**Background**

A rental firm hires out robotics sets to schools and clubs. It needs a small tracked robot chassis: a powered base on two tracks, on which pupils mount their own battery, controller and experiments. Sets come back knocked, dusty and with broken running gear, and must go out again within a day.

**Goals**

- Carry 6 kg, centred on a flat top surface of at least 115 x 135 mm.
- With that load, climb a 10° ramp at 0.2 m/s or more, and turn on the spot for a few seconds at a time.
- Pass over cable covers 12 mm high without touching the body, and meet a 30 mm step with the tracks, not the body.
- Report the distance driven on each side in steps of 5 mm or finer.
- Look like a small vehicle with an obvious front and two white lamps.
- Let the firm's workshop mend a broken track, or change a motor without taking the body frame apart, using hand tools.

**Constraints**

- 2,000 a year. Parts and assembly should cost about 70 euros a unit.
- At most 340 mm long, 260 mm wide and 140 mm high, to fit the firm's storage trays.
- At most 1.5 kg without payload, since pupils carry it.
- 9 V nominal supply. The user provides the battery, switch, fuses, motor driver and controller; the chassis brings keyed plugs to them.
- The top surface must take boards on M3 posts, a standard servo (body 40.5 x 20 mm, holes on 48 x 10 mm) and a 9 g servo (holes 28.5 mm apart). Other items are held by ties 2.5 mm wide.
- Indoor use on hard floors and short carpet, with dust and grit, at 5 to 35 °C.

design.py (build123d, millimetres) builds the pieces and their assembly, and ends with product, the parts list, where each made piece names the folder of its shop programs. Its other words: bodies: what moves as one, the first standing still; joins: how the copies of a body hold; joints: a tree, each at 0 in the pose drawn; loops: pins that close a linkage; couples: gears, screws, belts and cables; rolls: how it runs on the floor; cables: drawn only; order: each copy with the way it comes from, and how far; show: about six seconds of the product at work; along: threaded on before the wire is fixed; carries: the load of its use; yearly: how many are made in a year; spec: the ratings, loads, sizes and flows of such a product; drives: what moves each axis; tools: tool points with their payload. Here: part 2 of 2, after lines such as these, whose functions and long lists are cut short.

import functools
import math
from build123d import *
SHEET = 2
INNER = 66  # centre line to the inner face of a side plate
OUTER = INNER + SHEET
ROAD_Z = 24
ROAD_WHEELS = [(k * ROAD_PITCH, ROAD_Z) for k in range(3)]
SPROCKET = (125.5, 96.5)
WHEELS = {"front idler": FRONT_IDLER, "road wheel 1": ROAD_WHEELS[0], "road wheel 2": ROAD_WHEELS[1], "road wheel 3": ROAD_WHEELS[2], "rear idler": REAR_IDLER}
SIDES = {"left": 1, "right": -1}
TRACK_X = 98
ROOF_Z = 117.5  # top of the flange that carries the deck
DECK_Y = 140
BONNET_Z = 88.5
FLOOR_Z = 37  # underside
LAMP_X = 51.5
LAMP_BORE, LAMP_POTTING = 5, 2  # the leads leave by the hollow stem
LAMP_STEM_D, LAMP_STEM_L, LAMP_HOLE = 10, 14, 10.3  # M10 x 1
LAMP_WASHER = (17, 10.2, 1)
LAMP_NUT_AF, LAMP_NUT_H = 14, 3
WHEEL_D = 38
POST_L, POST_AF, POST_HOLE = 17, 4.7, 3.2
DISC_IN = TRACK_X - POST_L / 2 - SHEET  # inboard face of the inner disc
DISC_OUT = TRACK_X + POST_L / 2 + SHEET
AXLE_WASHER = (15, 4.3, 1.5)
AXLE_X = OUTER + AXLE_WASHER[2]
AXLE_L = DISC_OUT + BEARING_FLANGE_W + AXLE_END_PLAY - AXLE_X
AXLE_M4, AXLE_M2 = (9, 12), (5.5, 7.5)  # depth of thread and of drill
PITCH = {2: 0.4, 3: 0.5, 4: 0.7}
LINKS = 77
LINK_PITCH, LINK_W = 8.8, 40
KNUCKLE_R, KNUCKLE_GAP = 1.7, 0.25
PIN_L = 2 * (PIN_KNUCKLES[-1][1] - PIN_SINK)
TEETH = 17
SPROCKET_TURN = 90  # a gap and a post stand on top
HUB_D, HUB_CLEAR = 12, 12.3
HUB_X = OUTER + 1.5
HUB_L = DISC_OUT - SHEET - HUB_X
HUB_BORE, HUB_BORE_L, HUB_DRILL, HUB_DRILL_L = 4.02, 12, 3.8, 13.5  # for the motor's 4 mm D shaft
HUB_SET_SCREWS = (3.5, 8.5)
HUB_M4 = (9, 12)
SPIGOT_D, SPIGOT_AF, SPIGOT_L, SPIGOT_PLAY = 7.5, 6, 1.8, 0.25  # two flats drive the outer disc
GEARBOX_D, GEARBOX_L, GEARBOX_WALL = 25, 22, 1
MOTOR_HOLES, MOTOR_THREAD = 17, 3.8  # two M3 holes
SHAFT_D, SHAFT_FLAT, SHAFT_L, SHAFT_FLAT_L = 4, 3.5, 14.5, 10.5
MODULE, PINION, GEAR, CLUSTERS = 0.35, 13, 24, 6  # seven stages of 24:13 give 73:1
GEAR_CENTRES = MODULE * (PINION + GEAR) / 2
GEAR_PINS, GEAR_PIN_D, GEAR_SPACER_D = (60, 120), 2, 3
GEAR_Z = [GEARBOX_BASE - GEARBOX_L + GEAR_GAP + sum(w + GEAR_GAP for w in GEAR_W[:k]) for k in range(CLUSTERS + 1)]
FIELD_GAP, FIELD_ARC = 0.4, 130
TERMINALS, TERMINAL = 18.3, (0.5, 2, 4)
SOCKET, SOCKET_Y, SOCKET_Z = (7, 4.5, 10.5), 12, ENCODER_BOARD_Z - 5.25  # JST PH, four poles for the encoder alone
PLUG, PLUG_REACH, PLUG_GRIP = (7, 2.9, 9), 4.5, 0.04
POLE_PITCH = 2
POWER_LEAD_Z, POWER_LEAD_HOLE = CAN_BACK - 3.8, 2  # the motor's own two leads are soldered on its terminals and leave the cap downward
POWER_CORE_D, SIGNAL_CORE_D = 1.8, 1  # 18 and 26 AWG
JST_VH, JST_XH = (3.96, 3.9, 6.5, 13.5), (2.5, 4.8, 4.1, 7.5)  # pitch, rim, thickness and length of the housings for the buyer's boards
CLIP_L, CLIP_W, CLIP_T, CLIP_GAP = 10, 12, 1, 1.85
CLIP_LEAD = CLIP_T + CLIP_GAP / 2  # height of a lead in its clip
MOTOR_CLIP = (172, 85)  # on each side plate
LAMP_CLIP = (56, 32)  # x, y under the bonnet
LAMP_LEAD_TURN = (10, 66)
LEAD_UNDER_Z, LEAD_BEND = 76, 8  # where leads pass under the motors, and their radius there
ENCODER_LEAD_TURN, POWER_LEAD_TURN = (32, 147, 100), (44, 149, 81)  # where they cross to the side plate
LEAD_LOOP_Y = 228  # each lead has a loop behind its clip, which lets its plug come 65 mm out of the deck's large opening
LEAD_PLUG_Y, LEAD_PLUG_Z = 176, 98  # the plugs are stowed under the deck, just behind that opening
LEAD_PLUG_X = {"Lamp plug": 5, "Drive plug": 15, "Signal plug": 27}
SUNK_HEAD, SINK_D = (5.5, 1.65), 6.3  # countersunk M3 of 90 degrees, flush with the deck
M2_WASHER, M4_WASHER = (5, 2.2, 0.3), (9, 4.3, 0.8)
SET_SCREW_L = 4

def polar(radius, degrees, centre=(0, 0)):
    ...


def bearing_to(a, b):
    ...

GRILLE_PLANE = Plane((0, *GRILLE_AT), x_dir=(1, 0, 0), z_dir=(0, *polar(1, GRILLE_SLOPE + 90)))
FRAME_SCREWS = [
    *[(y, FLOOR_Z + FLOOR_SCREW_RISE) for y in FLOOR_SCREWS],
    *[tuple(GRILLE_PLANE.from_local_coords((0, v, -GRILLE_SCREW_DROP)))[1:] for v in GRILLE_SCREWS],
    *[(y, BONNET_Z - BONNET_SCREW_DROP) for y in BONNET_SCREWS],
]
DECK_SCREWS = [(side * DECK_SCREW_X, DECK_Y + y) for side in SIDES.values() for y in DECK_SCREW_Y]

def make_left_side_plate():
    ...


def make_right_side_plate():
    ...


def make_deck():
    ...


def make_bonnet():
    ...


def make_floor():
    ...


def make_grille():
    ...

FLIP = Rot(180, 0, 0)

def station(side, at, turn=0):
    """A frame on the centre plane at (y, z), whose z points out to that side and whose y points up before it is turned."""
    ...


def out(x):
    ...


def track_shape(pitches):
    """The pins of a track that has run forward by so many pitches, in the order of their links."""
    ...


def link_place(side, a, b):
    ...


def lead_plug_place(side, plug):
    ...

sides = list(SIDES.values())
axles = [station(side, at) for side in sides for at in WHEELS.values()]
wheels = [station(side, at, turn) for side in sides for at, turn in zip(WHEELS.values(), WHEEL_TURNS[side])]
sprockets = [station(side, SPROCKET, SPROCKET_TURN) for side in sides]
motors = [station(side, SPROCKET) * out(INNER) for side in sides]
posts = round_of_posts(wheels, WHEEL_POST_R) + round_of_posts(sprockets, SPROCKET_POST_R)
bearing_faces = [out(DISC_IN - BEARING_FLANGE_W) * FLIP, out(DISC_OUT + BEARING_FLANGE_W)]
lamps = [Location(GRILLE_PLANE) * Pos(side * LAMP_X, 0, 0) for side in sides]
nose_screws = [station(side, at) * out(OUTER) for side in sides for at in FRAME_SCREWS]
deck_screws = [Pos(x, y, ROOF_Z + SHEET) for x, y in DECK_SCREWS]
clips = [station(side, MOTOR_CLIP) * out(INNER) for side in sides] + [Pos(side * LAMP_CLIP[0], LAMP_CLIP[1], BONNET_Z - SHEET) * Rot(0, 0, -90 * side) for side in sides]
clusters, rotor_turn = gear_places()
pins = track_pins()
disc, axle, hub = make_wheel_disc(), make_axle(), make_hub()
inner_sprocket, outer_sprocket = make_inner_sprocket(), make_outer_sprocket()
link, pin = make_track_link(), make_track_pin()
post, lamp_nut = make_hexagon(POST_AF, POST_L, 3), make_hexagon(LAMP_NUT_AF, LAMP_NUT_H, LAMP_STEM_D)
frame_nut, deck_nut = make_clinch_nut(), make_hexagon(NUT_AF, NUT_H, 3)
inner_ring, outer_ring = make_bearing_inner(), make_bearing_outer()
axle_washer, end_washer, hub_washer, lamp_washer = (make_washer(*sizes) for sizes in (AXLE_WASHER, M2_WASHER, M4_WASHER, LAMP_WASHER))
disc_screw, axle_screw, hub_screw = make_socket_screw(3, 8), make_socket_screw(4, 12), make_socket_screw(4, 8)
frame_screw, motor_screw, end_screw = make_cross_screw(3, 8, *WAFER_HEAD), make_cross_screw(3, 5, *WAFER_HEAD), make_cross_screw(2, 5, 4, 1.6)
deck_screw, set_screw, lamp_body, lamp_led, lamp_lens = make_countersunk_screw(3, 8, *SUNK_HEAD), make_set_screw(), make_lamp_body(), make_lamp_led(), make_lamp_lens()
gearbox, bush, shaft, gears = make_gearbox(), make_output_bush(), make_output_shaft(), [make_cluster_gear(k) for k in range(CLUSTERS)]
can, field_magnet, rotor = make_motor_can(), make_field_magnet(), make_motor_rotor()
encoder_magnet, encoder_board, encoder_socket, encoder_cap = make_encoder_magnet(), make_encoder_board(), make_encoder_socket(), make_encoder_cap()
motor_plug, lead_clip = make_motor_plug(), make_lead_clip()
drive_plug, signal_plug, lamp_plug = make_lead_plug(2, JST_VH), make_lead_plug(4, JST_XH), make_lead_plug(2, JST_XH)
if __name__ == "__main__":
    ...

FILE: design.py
    assembly = Compound(children=[
        Location(Plane.YZ.offset(INNER)) * make_left_side_plate(),  # Left side plate-1
        Location(Plane.YZ.offset(-INNER)) * make_right_side_plate(),  # Right side plate-1
        Location((0, 0, FLOOR_Z)) * make_floor(),  # Floor-1
        Location(GRILLE_PLANE) * make_grille(),  # Grille-1
        Location((0, 0, BONNET_Z)) * make_bonnet(),  # Bonnet-1
        Location((0, DECK_Y, ROOF_Z)) * make_deck(),  # Deck-1
        *[place * frame_screw for place in nose_screws],  # Frame screw
        *[place * deck_screw for place in deck_screws],  # Deck screw
        *[place * out(-2 * SHEET) * FLIP * frame_nut for place in nose_screws],  # Frame nut
        *[place * out(-2 * SHEET) * FLIP * deck_nut for place in deck_screws],  # Deck nut
        *[place * lamp_washer for place in lamps],  # Lamp washer
        *[place * out(LAMP_WASHER[2]) * lamp_body for place in lamps],  # Lamp body
        *[place * out(LAMP_WASHER[2]) * lamp_led for place in lamps],  # Lamp LED
        *[place * out(LAMP_WASHER[2]) * lamp_lens for place in lamps],  # Lamp lens
        *[place * out(-SHEET) * FLIP * Rot(0, 0, 30) * lamp_nut for place in lamps],  # Lamp nut
        *[place * out(AXLE_X) * axle for place in axles],  # Axle
        *[place * out(x) * axle_washer for place in axles for x in (INNER - AXLE_WASHER[2], OUTER)],  # Axle washer
        *[place * out(INNER - AXLE_WASHER[2]) * FLIP * axle_screw for place in axles],  # Axle screw
        *[place * out(AXLE_X + AXLE_L) * end_washer for place in axles],  # End washer
        *[place * out(AXLE_X + AXLE_L + M2_WASHER[2]) * end_screw for place in axles],  # End screw
        *[place * face * inner_ring for place in axles for face in bearing_faces],  # Bearing inner ring
        *[place * face * outer_ring for place in wheels for face in bearing_faces],  # Bearing outer ring
        *[place * face * disc for place in wheels for face in (out(DISC_IN + SHEET) * FLIP, out(DISC_OUT - SHEET))],  # Wheel disc
        *[place * out(DISC_IN + SHEET) * Rot(0, 0, 30) * post for place in posts],  # Post
        *[place * face * disc_screw for place in posts for face in (out(DISC_IN) * FLIP, out(DISC_OUT))],  # Disc screw
        *[place * out(DISC_IN) * inner_sprocket for place in sprockets],  # Inner sprocket
        *[place * out(DISC_OUT - SHEET) * outer_sprocket for place in sprockets],  # Outer sprocket
        *[place * out(HUB_X) * hub for place in sprockets],  # Hub
        *[place * out(DISC_OUT) * hub_washer for place in sprockets],  # Hub washer
        *[place * out(DISC_OUT + M4_WASHER[2]) * hub_screw for place in sprockets],  # Hub screw
        *[place * Pos(SHAFT_FLAT - SHAFT_D / 2 + SET_SCREW_L, 0, HUB_X + z) * Rot(0, 90, 0) * set_screw for place in sprockets for z in HUB_SET_SCREWS],  # Set screw
        *[place * gearbox for place in motors],  # Gearbox
        *[place * bush for place in motors],  # Output bush
        *[place * Rot(0, 0, SPROCKET_TURN) * shaft for place in motors],  # Output shaft
        *[place * clusters[0] * gears[0] for place in motors],  # First cluster
        *[place * clusters[1] * gears[1] for place in motors],  # Second cluster
        *[place * clusters[2] * gears[2] for place in motors],  # Third cluster
        *[place * clusters[3] * gears[3] for place in motors],  # Fourth cluster
        *[place * clusters[4] * gears[4] for place in motors],  # Fifth cluster
        *[place * clusters[5] * gears[5] for place in motors],  # Sixth cluster
        *[place * can for place in motors],  # Motor can
        *[place * Rot(0, 0, a) * field_magnet for place in motors for a in (90 - FIELD_ARC / 2, 270 - FIELD_ARC / 2)],  # Field magnet
        *[place * rotor_turn * rotor for place in motors],  # Motor rotor
        *[place * encoder_magnet for place in motors],  # Encoder magnet
        *[place * encoder_board for place in motors],  # Encoder board
        *[place * encoder_socket for place in motors],  # Encoder socket
        *[place * encoder_cap for place in motors],  # Encoder cap
        *[place * Pos(0, y, SHEET) * motor_screw for place in motors for y in (-MOTOR_HOLES / 2, MOTOR_HOLES / 2)],  # Motor screw
        *[place * Pos(side * (SOCKET[0] - PLUG_REACH), SOCKET_Y, SOCKET_Z) * motor_plug for place, side in zip(motors, sides)],  # Motor plug
        *[place * FLIP * lead_clip for place in clips],  # Lead clip
        *[lead_plug_place(side, "Drive plug") * drive_plug for side in sides],  # Drive plug
        *[lead_plug_place(side, "Signal plug") * signal_plug for side in sides],  # Signal plug
        *[lead_plug_place(side, "Lamp plug") * lamp_plug for side in sides],  # Lamp plug
        *[link_place(side, a, b) * link for side in sides for a, b in zip(pins, pins[1:])],  # Track link
        *[station(side, at) * out(TRACK_X + PIN_L / 2) * pin for side in sides for at in pins[1:]],  # Track pin
    ])


def copies(piece, each=1, k=0):
    """Names of the k-th set of that many copies."""
    return [f"{piece}-{k * each + i + 1}" for i in range(each)]


def made(folder, material, finish, **more):
    return {"folder": folder, "material": material, "finish": finish, **more}


def thread(size, start, end, male=False, pitch=None):
    return {"male": male, "d": size, "pitch": pitch or PITCH[size], "from": list(start), "to": list(end)}


def motor_part(material, finish, grams, **more):
    return {"bought": "25 mm motor with 73:1 spur gearbox and Hall encoder, 9 V, 150 rpm, 0.29 N m, 4.5 A stalled", "material": material, "finish": finish, "grams": grams, **more}


def lamp_part(material, finish, grams, **more):
    return {"bought": "eagle-eye LED lamp with M10 stem, 9 to 12 V, 0.5 W, white", "material": material, "finish": finish, "grams": grams, **more}


def wafer_screw(length, grams):
    return {"bought": f"wafer head screw M3 x {length}, cross recess", "material": "steel", "finish": "nickel", "grams": grams, "threads": [thread(3, (0, 0, 0), (0, 0, -length), True)]}


PLATE, GOLD = "aluminium 5052-H32", "#e3b81c anodised aluminium"
BEARING = {"bought": "flanged ball bearing MF74ZZ, 4 x 7 x 2.5", "material": "steel", "finish": "steel"}
CLUSTER_NAMES = [f"{nth} cluster" for nth in ("First", "Second", "Third", "Fourth", "Fifth", "Sixth")]
pieces = {
    "Left side plate": made("left_side_plate", PLATE, GOLD),
    "Right side plate": made("right_side_plate", PLATE, GOLD),
    "Floor": made("floor", PLATE, GOLD),
    "Grille": made("grille", PLATE, GOLD),
    "Bonnet": made("bonnet", PLATE, GOLD),
    "Deck": made("deck", PLATE, GOLD),
    "Wheel disc": made("wheel_disc", PLATE, GOLD),
    "Inner sprocket": made("inner_sprocket", PLATE, GOLD),
    "Outer sprocket": made("outer_sprocket", PLATE, GOLD),
    "Axle": made("axle", "stainless steel 303", "stainless steel", threads=[thread(4, (0, 0, 0), (0, 0, AXLE_M4[0])), thread(2, (0, 0, AXLE_L), (0, 0, AXLE_L - AXLE_M2[0]))]),
    "Hub": made("hub", "aluminium 6061-T6", "aluminium", threads=[thread(4, (0, 0, HUB_L + SPIGOT_L), (0, 0, HUB_L + SPIGOT_L - HUB_M4[0])),
                                                                   *[thread(3, (HUB_D / 2, 0, z), (HUB_BORE / 2, 0, z)) for z in HUB_SET_SCREWS]]),
    "Track link": made("track_link", "acetal (POM)", "#26282b plastic"),
    "Track pin": made("track_pin", "stainless steel 304", "stainless steel"),
    "Gearbox": motor_part("zinc", "zinc steel", 24, threads=[thread(3, (0, y, 0), (0, y, -MOTOR_THREAD)) for y in (-MOTOR_HOLES / 2, MOTOR_HOLES / 2)]),
    "Output bush": motor_part("sintered bronze", "bronze", 1.2),
    "Output shaft": motor_part("steel", "steel", 4.1),
    **{name: motor_part("steel", "steel", grams) for name, grams in zip(CLUSTER_NAMES, (0.4, 0.4, 0.45, 0.6, 1, 1.7))},
    "Motor can": motor_part("steel", "zinc steel", 20),
    "Field magnet": motor_part("ferrite", "dark grey plastic", 5),
    "Motor rotor": motor_part("steel", "copper", 22),
    "Encoder magnet": motor_part("ferrite", "dark grey plastic", 1.6),
    "Encoder board": motor_part("FR4", "green plastic", 1.2),
    "Encoder socket": motor_part("PA6", "#d8d6c6 plastic", 0.3),
    "Encoder cap": motor_part("ABS", "black plastic", 1.5),
    "Motor plug": {"bought": "JST PH plug PHR-4, 4 poles, 2 A, on the encoder lead", "material": "PA6", "finish": "#d8d6c6 plastic", "grams": 0.2},
    "Drive plug": {"bought": "JST VH power plug VHR-2N, 2 poles, 7 A, on the motor's 18 AWG supply lead", "material": "PA6", "finish": "white plastic", "grams": 0.9},
    "Signal plug": {"bought": "JST XH plug XHP-4, 4 poles, 3 A", "material": "PA6", "finish": "white plastic", "grams": 0.45},
    "Lamp plug": {"bought": "JST XH plug XHP-2, 2 poles, 3 A", "material": "PA6", "finish": "white plastic", "grams": 0.25},
    "Lead clip": {"bought": "self-adhesive flat cable clip, 10 x 12, nylon", "material": "PA6", "finish": "black plastic", "grams": 0.3},
    "Lamp body": lamp_part("aluminium", "chrome", 4, threads=[thread(LAMP_STEM_D, (0, 0, 0), (0, 0, -LAMP_STEM_L), True, 1)]),
    "Lamp LED": lamp_part("aluminium", "#4a4660 paint", 0.2),
    "Lamp lens": lamp_part("PC", "clear", 0.4),
    "Lamp nut": {"bought": "thin panel nut M10x1, hexagon 14, 3 thick, brass", "material": "brass", "finish": "nickel", "grams": 2.3, "threads": [thread(LAMP_STEM_D, (0, 0, 0), (0, 0, LAMP_NUT_H), pitch=1)]},
    "Lamp washer": {"bought": "flat ring washer, 10.2 x 17 x 1, aluminium", "material": "aluminium", "finish": "aluminium", "grams": 0.4},
    "Axle washer": {"bought": "mudguard washer M4, 4.3 x 15 x 1.5, stainless steel", "material": "stainless steel", "finish": "stainless steel", "grams": 1.9},
    "Post": {"bought": "hexagon standoff M3 x 17, female-female, 4.7 across flats, brass", "material": "brass", "finish": "brass", "grams": 1.9,
             "threads": [thread(3, (0, 0, 0), (0, 0, POST_L / 2)), thread(3, (0, 0, POST_L), (0, 0, POST_L / 2))]},
    "Bearing inner ring": {**BEARING, "grams": 0.12},
    "Bearing outer ring": {**BEARING, "grams": 0.28},
    "Frame screw": wafer_screw(8, 0.55),
    "Motor screw": wafer_screw(5, 0.4),
    "Deck screw": {"bought": "countersunk screw M3 x 8, cross recess", "material": "steel", "finish": "nickel", "grams": 0.45, "threads": [thread(3, (0, 0, -SUNK_HEAD[1]), (0, 0, -8), True)]},
    "Frame nut": {"bought": "CLINCH M3"},
    "Deck nut": {"bought": "ISO4032 M3"},
    "Disc screw": {"bought": "ISO4762 M3x8", "finish": "stainless steel"},
    "Axle screw": {"bought": "ISO4762 M4x12", "finish": "stainless steel"},
    "Hub screw": {"bought": "ISO4762 M4x8", "finish": "stainless steel"},
    "Hub washer": {"bought": "ISO7089 M4"},
    "End screw": {"bought": "ISO7045 M2x5", "finish": "stainless steel"},
    "End washer": {"bought": "ISO7089 M2"},
    "Set screw": {"bought": "ISO4026 M3x4", "finish": "blackened steel"},
}

bodies, joints, joins, loops, couples, drives, cables, order = {"frame": []}, [], [], [], [], [], [], []
FRAME_SET = len(FRAME_SCREWS)
PINS, CLOSING_LINK = track_shape(0), 9
GROUND_LINK = next(k for k, (y, z) in enumerate(PINS) if y > 0 and z < ROAD_Z)  # the first link that lies flat on the ground
GROUND_RUN = int((ROAD_WHEELS[-1][0] - PINS[GROUND_LINK + 1][0]) / LINK_PITCH)  # pitches that it runs before it rises at the last road wheel
CHAIN = [(k, k - 1) for k in range(GROUND_LINK + 1, LINKS)] + [(k, k + 1) for k in reversed(range(GROUND_LINK))]  # each link, and the one it hinges on


def hinge(name, at, members):
    bodies[name] = members
    joints.append({"name": name, "type": "hinge", "on": "frame", "moves": name, "at": list(at), "axis": [1, 0, 0]})


def put(names, way=None, travel=20):
    return {"put": names, "from": list(way), "travel": travel} if way else {"put": names}


def clinch(plate, nuts, way):
    """The step that presses these nuts into a plate's flange."""
    joins.extend([nut, plate, "press"] for nut in nuts)
    return put(nuts, way, 4)


def cross_plate_steps(plate, pair):
    """A cross plate with its nuts, which take that pair of each side's frame screws."""
    return [put([plate]), *[clinch(plate, copies("Frame nut", FRAME_SET, s)[2 * pair:2 * pair + 2], (-side, 0, 0)) for s, side in enumerate(SIDES.values())]]


# Frame: the cross plates get their nuts first. Motors and axles go on the open side plates, where a straight driver reaches their screws; then the frame is closed from outside
front = tuple(GRILLE_PLANE.z_dir)
behind = tuple(-GRILLE_PLANE.z_dir)
order += [{"group": "floor", "steps": cross_plate_steps("Floor-1", 0)},
          {"group": "front", "steps": [
              *cross_plate_steps("Grille-1", 1), put(copies("Lamp washer", 2), front),
              *[put([f"Lamp {part}-{s + 1}" for part in ("body", "LED", "lens")], front) for s in range(2)], put(copies("Lamp nut", 2), behind)]},
          {"group": "bonnet", "steps": [*cross_plate_steps("Bonnet-1", 2), put(copies("Lead clip", 2, 1), (0, 0, -1))]}]
for s, (name, side) in enumerate(SIDES.items()):
    outward, inward = (side, 0, 0), (-side, 0, 0)
    plate, washers = f"{name.capitalize()} side plate-1", copies("Axle washer", 2 * len(WHEELS), s)
    motor = [c for piece, entry in pieces.items() if entry.get("bought") == pieces["Gearbox"]["bought"]
             for c in copies(piece, 2 if piece == "Field magnet" else 1, s)]
    order.append({"group": f"{name} side", "steps": [
        put([plate]), put(washers[1::2], outward), put(copies("Axle", len(WHEELS), s), outward), put(washers[::2], inward), put(copies("Axle screw", len(WHEELS), s), inward),
        put(motor, inward), put(copies("Motor screw", 2, s), outward), put(copies("Motor plug", 1, s), (0, 1, 0)), put(copies("Lead clip", 1, s), inward)]})
    joins.append([f"Motor plug-{s + 1}", f"Encoder socket-{s + 1}", "press"])  # a friction lock that pulls out by hand
    joins += [[f"Lead clip-{s + 1}", plate, "glue"], [f"Lead clip-{s + 3}", "Bonnet-1", "glue"]]  # their own adhesive pads
order += [put(["@left side"]), put(["@floor"], (-1, 0, 0)), put(["@front"], (-1, 0, 0)), put(["@bonnet"], (-1, 0, 0)), put(copies("Frame screw", FRAME_SET), (1, 0, 0)),
          put(["@right side"], (-1, 0, 0)), put(copies("Frame screw", FRAME_SET, 1), (-1, 0, 0))]

for s, (name, side) in enumerate(SIDES.items()):
    outward, inward = (side, 0, 0), (-side, 0, 0)
    sprocket, links, track_pin = f"{name} sprocket", copies("Track link", LINKS, s), copies("Track pin", LINKS, s)

    # Sprocket and its gear train
    k = len(SIDES) * len(WHEELS) + s
    toothed = [f"Inner sprocket-{s + 1}", f"Outer sprocket-{s + 1}"]
    screws, set_screws = copies("Disc screw", 6, k), copies("Set screw", 2, s)
    hub_parts = [f"{piece}-{s + 1}" for piece in ("Hub", "Hub washer", "Hub screw")]
    hinge(sprocket, (side * TRACK_X, *SPROCKET), [f"Output shaft-{s + 1}", *hub_parts, *set_screws, *toothed, *copies("Post", 3, k), *screws])
    drives.append({"joint": sprocket, "by": [f"Motor can-{s + 1}", f"Motor rotor-{s + 1}"], "rated": 0.29, "peak": 0.93, "speed": 900, "brake": False})  # 150 rpm free, 100 at the rated torque
    last = (sprocket, f"Output shaft-{s + 1}")
    for g in reversed(range(-1, CLUSTERS)):
        gear = (f"{name} cluster {g + 1}", f"{CLUSTER_NAMES[g]}-{s + 1}") if g >= 0 else (f"{name} rotor", f"Motor rotor-{s + 1}")
        across, up = polar(GEAR_CENTRES * (g >= 0), GEAR_PINS[g % 2])
        hinge(gear[0], (side * (INNER + GEAR_Z[max(g, 0)]), SPROCKET[0] + side * across, SPROCKET[1] + up), [gear[1]] + [f"Encoder magnet-{s + 1}"] * (g < 0))
        couples.append({"follows": gear[0], "drive": last[0], "ratio": -GEAR / PINION, "between": [gear[1], last[1]]})
        last = gear
    order += [{"group": sprocket, "steps": [
        put(toothed[1:]), put(copies("Post", 3, k), inward), put(screws[1::2], outward), put(toothed[:1], inward), put(screws[::2], inward),
        put(hub_parts[:1], inward, 45), put(hub_parts[1:2], outward), put(hub_parts[2:], outward)]},
        put([f"@{sprocket}"], outward), put(set_screws, (0, 0, 1))]

    # Free wheels: the road wheels roll on the knuckles of the ground run
    for w, (wheel, at) in enumerate(WHEELS.items()):
        k, wheel = s * len(WHEELS) + w, f"{name} {wheel}"
        discs, outers, inners = (copies(piece, 2, k) for piece in ("Wheel disc", "Bearing outer ring", "Bearing inner ring"))
        screws = copies("Disc screw", 6, k)
        hinge(wheel, (side * TRACK_X, *at), [*discs, *outers, *copies("Post", 3, k), *screws])
        joins += [[ring, disc, "press"] for ring, disc in zip(outers, discs)]
        if at in ROAD_WHEELS:
            under = min(range(LINKS), key=lambda i: math.dist(PINS[i + 1], (at[0], 0)))
            couples.append({"follows": wheel, "drive": f"{name} track", "friction": True, "between": [discs[0], links[under]]})
        # Both halves slide on the axle before the outer screws go in, so the journal sets the two bearings in line
        order += [{"group": f"{wheel}, inner half", "steps": [put(discs[:1]), put([outers[0], inners[0]], inward), put(copies("Post", 3, k), outward), put(screws[::2], inward)]},
                  {"group": f"{wheel}, outer half", "steps": [put(discs[1:]), put([outers[1], inners[1]], outward)]},
                  put([f"@{wheel}, inner half"], outward, 30), put([f"@{wheel}, outer half"], outward), put(screws[1::2], outward),
                  put(copies("End washer", 1, k), outward), put(copies("End screw", 1, k), outward)]

    # Track: a closed chain of hinged links. One of them slides along the ground run, and the others follow it round the wheels
    bodies.update({f"{name} link {k + 1}": list(pair) for k, pair in enumerate(zip(links, track_pin))})
    joints.append({"name": f"{name} track", "type": "slide", "on": "frame", "moves": f"{name} link {GROUND_LINK + 1}", "at": [side * TRACK_X, *PINS[GROUND_LINK]],
                   "axis": [0, 1, 0], "range": [0, GROUND_RUN * LINK_PITCH]})  # the track is endless; this is the straight part of one link's way
    joints += [{"name": f"{name} link {k + 1}", "type": "hinge", "on": f"{name} link {on + 1}", "moves": f"{name} link {k + 1}", "at": [side * TRACK_X, *PINS[max(k, on)]],
                "axis": [1, 0, 0], "range": [-30, 30], "limp": True} for k, on in CHAIN]
    loops.append({"between": [f"{name} link {LINKS}", f"{name} link 1"], "at": [side * TRACK_X, *PINS[0]], "axis": [1, 0, 0]})
    couples.append({"follows": f"{name} track", "drive": sprocket, "ratio": TEETH * LINK_PITCH / 360, "between": [links[-1], toothed[0]]})
    joins += [[p, l, "press"] for p, l in zip(track_pin, links)]
    for k in [*range(CLOSING_LINK + 1, LINKS), *range(CLOSING_LINK)]:
        order.append(put([links[k]], (0, *polar(1, bearing_to(PINS[k], PINS[k + 1]) - 90)), 12))
    a, b = PINS[CLOSING_LINK:CLOSING_LINK + 2]  # the last link is hooked on from inside the loop, and swung up
    order += [{"put": [links[CLOSING_LINK]], "turn": {"at": [side * TRACK_X, *a], "axis": [1, 0, 0], "angle": 45},
               "path": [[0, *polar(20, bearing_to(a, b) + 45)], [side * 60, 0, 0]]}, put(track_pin, outward, 40)]

order += [*[put(copies(plug, 2), (0, 1, 0), 100) for plug in LEAD_PLUG_X], put(["Deck-1"], (0, 0, 1)),
          put(copies("Deck screw", len(DECK_SCREWS)), (0, 0, 1)), put(copies("Deck nut", len(DECK_SCREWS)), (0, 0, -1), 3)]


def core(side, colour, size, start, in_clip, plug, pole):
    """A core from its first points through the side plate's clip, at that height in it, and round the loop to a pole of its plug."""
    x, z, end = INNER - CLIP_LEAD, MOTOR_CLIP[1] + in_clip, LEAD_PLUG_X[plug] + pole
    points = [*start, *[((x, MOTOR_CLIP[0] + past * CLIP_L, z), REARWARD) for past in (-0.7, 0.7)], ((x, LEAD_LOOP_Y - (x - end) / 2, z), REARWARD),
              (((x + end) / 2, LEAD_LOOP_Y, (MOTOR_CLIP[1] + LEAD_PLUG_Z) / 2 + in_clip), (-1, 0, 0.25)), ((end, LEAD_LOOP_Y - (x - end) / 2, LEAD_PLUG_Z), FORWARD), ((end, LEAD_PLUG_Y, LEAD_PLUG_Z), FORWARD)]
    cables.append({"d": size, "finish": f"{colour} plastic", "through": [["frame", *[[side * v[0], v[1], v[2]] for v in point]] for point in points]})


# The kit has no battery, driver or switch: its leads end in keyed plugs, which come up through the deck to the buyer's boards.
# Motor rail: 9 V (7 to 12) from the buyer's two-channel driver, 1.2 A rated and 4.5 A stalled a side (6 A at 12 V); red and white 18 AWG cores
#   run from each motor's terminals to its 7 A drive plug. The buyer adds a main switch, which cuts both drives, and in each channel
#   a 2 A time-lag fuse, which passes a start and opens on a blocked track.
# Encoder rail: 3.3 or 5 V, 10 mA, from the buyer's controller; blue and black cores of each signal plug. Signals A and B: yellow and green cores, to its inputs.
# Lamp rail: 9 to 12 V from the same pack, 40 mA a lamp; red and black cores of each lamp plug.
REARWARD, FORWARD, DOWNWARD = (0, 1, 0), (0, -1, 0), (0, 0, -1)
IN_CLIP = {"Lamp plug": -3.9, "Drive plug": -0.9, "Signal plug": 3.2}  # the middle of each lead, above the middle of the clip
for side in SIDES.values():
    for pole, colour in zip((-1.5, -0.5, 0.5, 1.5), ("black", "yellow", "green", "blue")):
        x, y, z = ENCODER_LEAD_TURN
        start = [((INNER + SOCKET_Z + pole * POLE_PITCH, SPROCKET[0] + 1.5 * SOCKET[0] - PLUG_REACH, SPROCKET[1] + SOCKET_Y), REARWARD),
                 ((x, y - pole * SIGNAL_CORE_D, z + pole * SIGNAL_CORE_D), (1, 0.2, -0.3))]
        core(side, colour, SIGNAL_CORE_D, start, IN_CLIP["Signal plug"] + pole * SIGNAL_CORE_D, "Signal plug", pole * JST_XH[0])
    for pole, colour in ((-0.5, "red"), (0.5, "white")):
        x, y, z = POWER_LEAD_TURN
        terminal = (INNER + POWER_LEAD_Z, SPROCKET[0] + pole * TERMINALS)
        start = [((*terminal, SPROCKET[1] - TERMINAL[1] / 2), DOWNWARD), ((*terminal, SPROCKET[1] - GEARBOX_D / 2 + POWER_CORE_D), DOWNWARD),
                 ((terminal[0] + LEAD_BEND, terminal[1] + LEAD_BEND / 2, LEAD_UNDER_Z + pole * POWER_CORE_D), (1, 0.7, 0)), ((x, y, z + pole * POWER_CORE_D), (1, 0.4, 0.1))]
        core(side, colour, POWER_CORE_D, start, IN_CLIP["Drive plug"] + pole * POWER_CORE_D, "Drive plug", pole * JST_VH[0])
    for pole, colour in ((-0.5, "red"), (0.5, "black")):
        step = pole * SIGNAL_CORE_D
        start = [*[(tuple(GRILLE_PLANE.from_local_coords((LAMP_X + step, 0, LAMP_WASHER[2] - depth))), behind) for depth in (LAMP_POTTING, LAMP_STEM_L)],
                 ((LAMP_X + step, *LAMP_LEAD_TURN), (0, 1, 1)),
                 *[((LAMP_CLIP[0] + step, LAMP_CLIP[1] + past * CLIP_L, BONNET_Z - SHEET - CLIP_LEAD), REARWARD) for past in (-0.7, 0.7)],
                 ((INNER - CLIP_LEAD, SPROCKET[0], LEAD_UNDER_Z + step), REARWARD)]
        core(side, colour, SIGNAL_CORE_D, start, IN_CLIP["Lamp plug"] + step, "Lamp plug", pole * JST_XH[0])


def pose(pitches):
    """The joints when both sprockets have pulled their tracks forward by so many pitches."""
    pins, way = track_shape(pitches), pitches * LINK_PITCH
    turns = [bearing_to(*pins[k:k + 2]) - bearing_to(*PINS[k:k + 2]) for k in range(LINKS)]
    move = {"roll": round(way, 2)}
    for name in SIDES:
        move[f"{name} sprocket"] = round(pitches * 360 / TEETH, 2)
        move.update({f"{name} link {k + 1}": round((turns[k] - turns[on] + 180) % 360 - 180, 3) for k, on in CHAIN})
        move.update({f"{name} {end} idler": round(math.degrees(way / (WHEEL_D / 2 + KNUCKLE_R)), 1) for end in ("front", "rear")})  # they turn with the links that wrap them
    return move


def run(start, end, seconds):
    count = 2 * abs(end - start)
    return [{"move": pose(start + (end - start) * i / count), "seconds": round(seconds / count, 3), "steady": True} for i in range(1, count + 1)]


product = {
    "name": "Tracked robot chassis",
    "yearly": 2000,
    "pieces": pieces,
    "bodies": bodies,
    "joins": joins,
    "joints": joints,
    "loops": loops,
    "couples": couples,
    "drives": drives,
    "tools": [{"on": "Deck-1", "at": [0, DECK_Y, ROOF_Z + SHEET], "payload_kg": 6}],
    "carries": [{"on": ["Deck-1"], "newtons": 59}],
    "cables": cables,
    "order": order,
    "rolls": {"along": [0, -1, 0], "wheels": []},  # it runs on its tracks, whose ground links stand still on the floor; no wheel touches it
    "show": [{"light": True, "seconds": 0.5}, *run(0, GROUND_RUN, 2.85), *run(GROUND_RUN, 0, 2.85)],
    "spec": {"size": [240, 300, 122], "grams": 1160, "volts": 9},
}
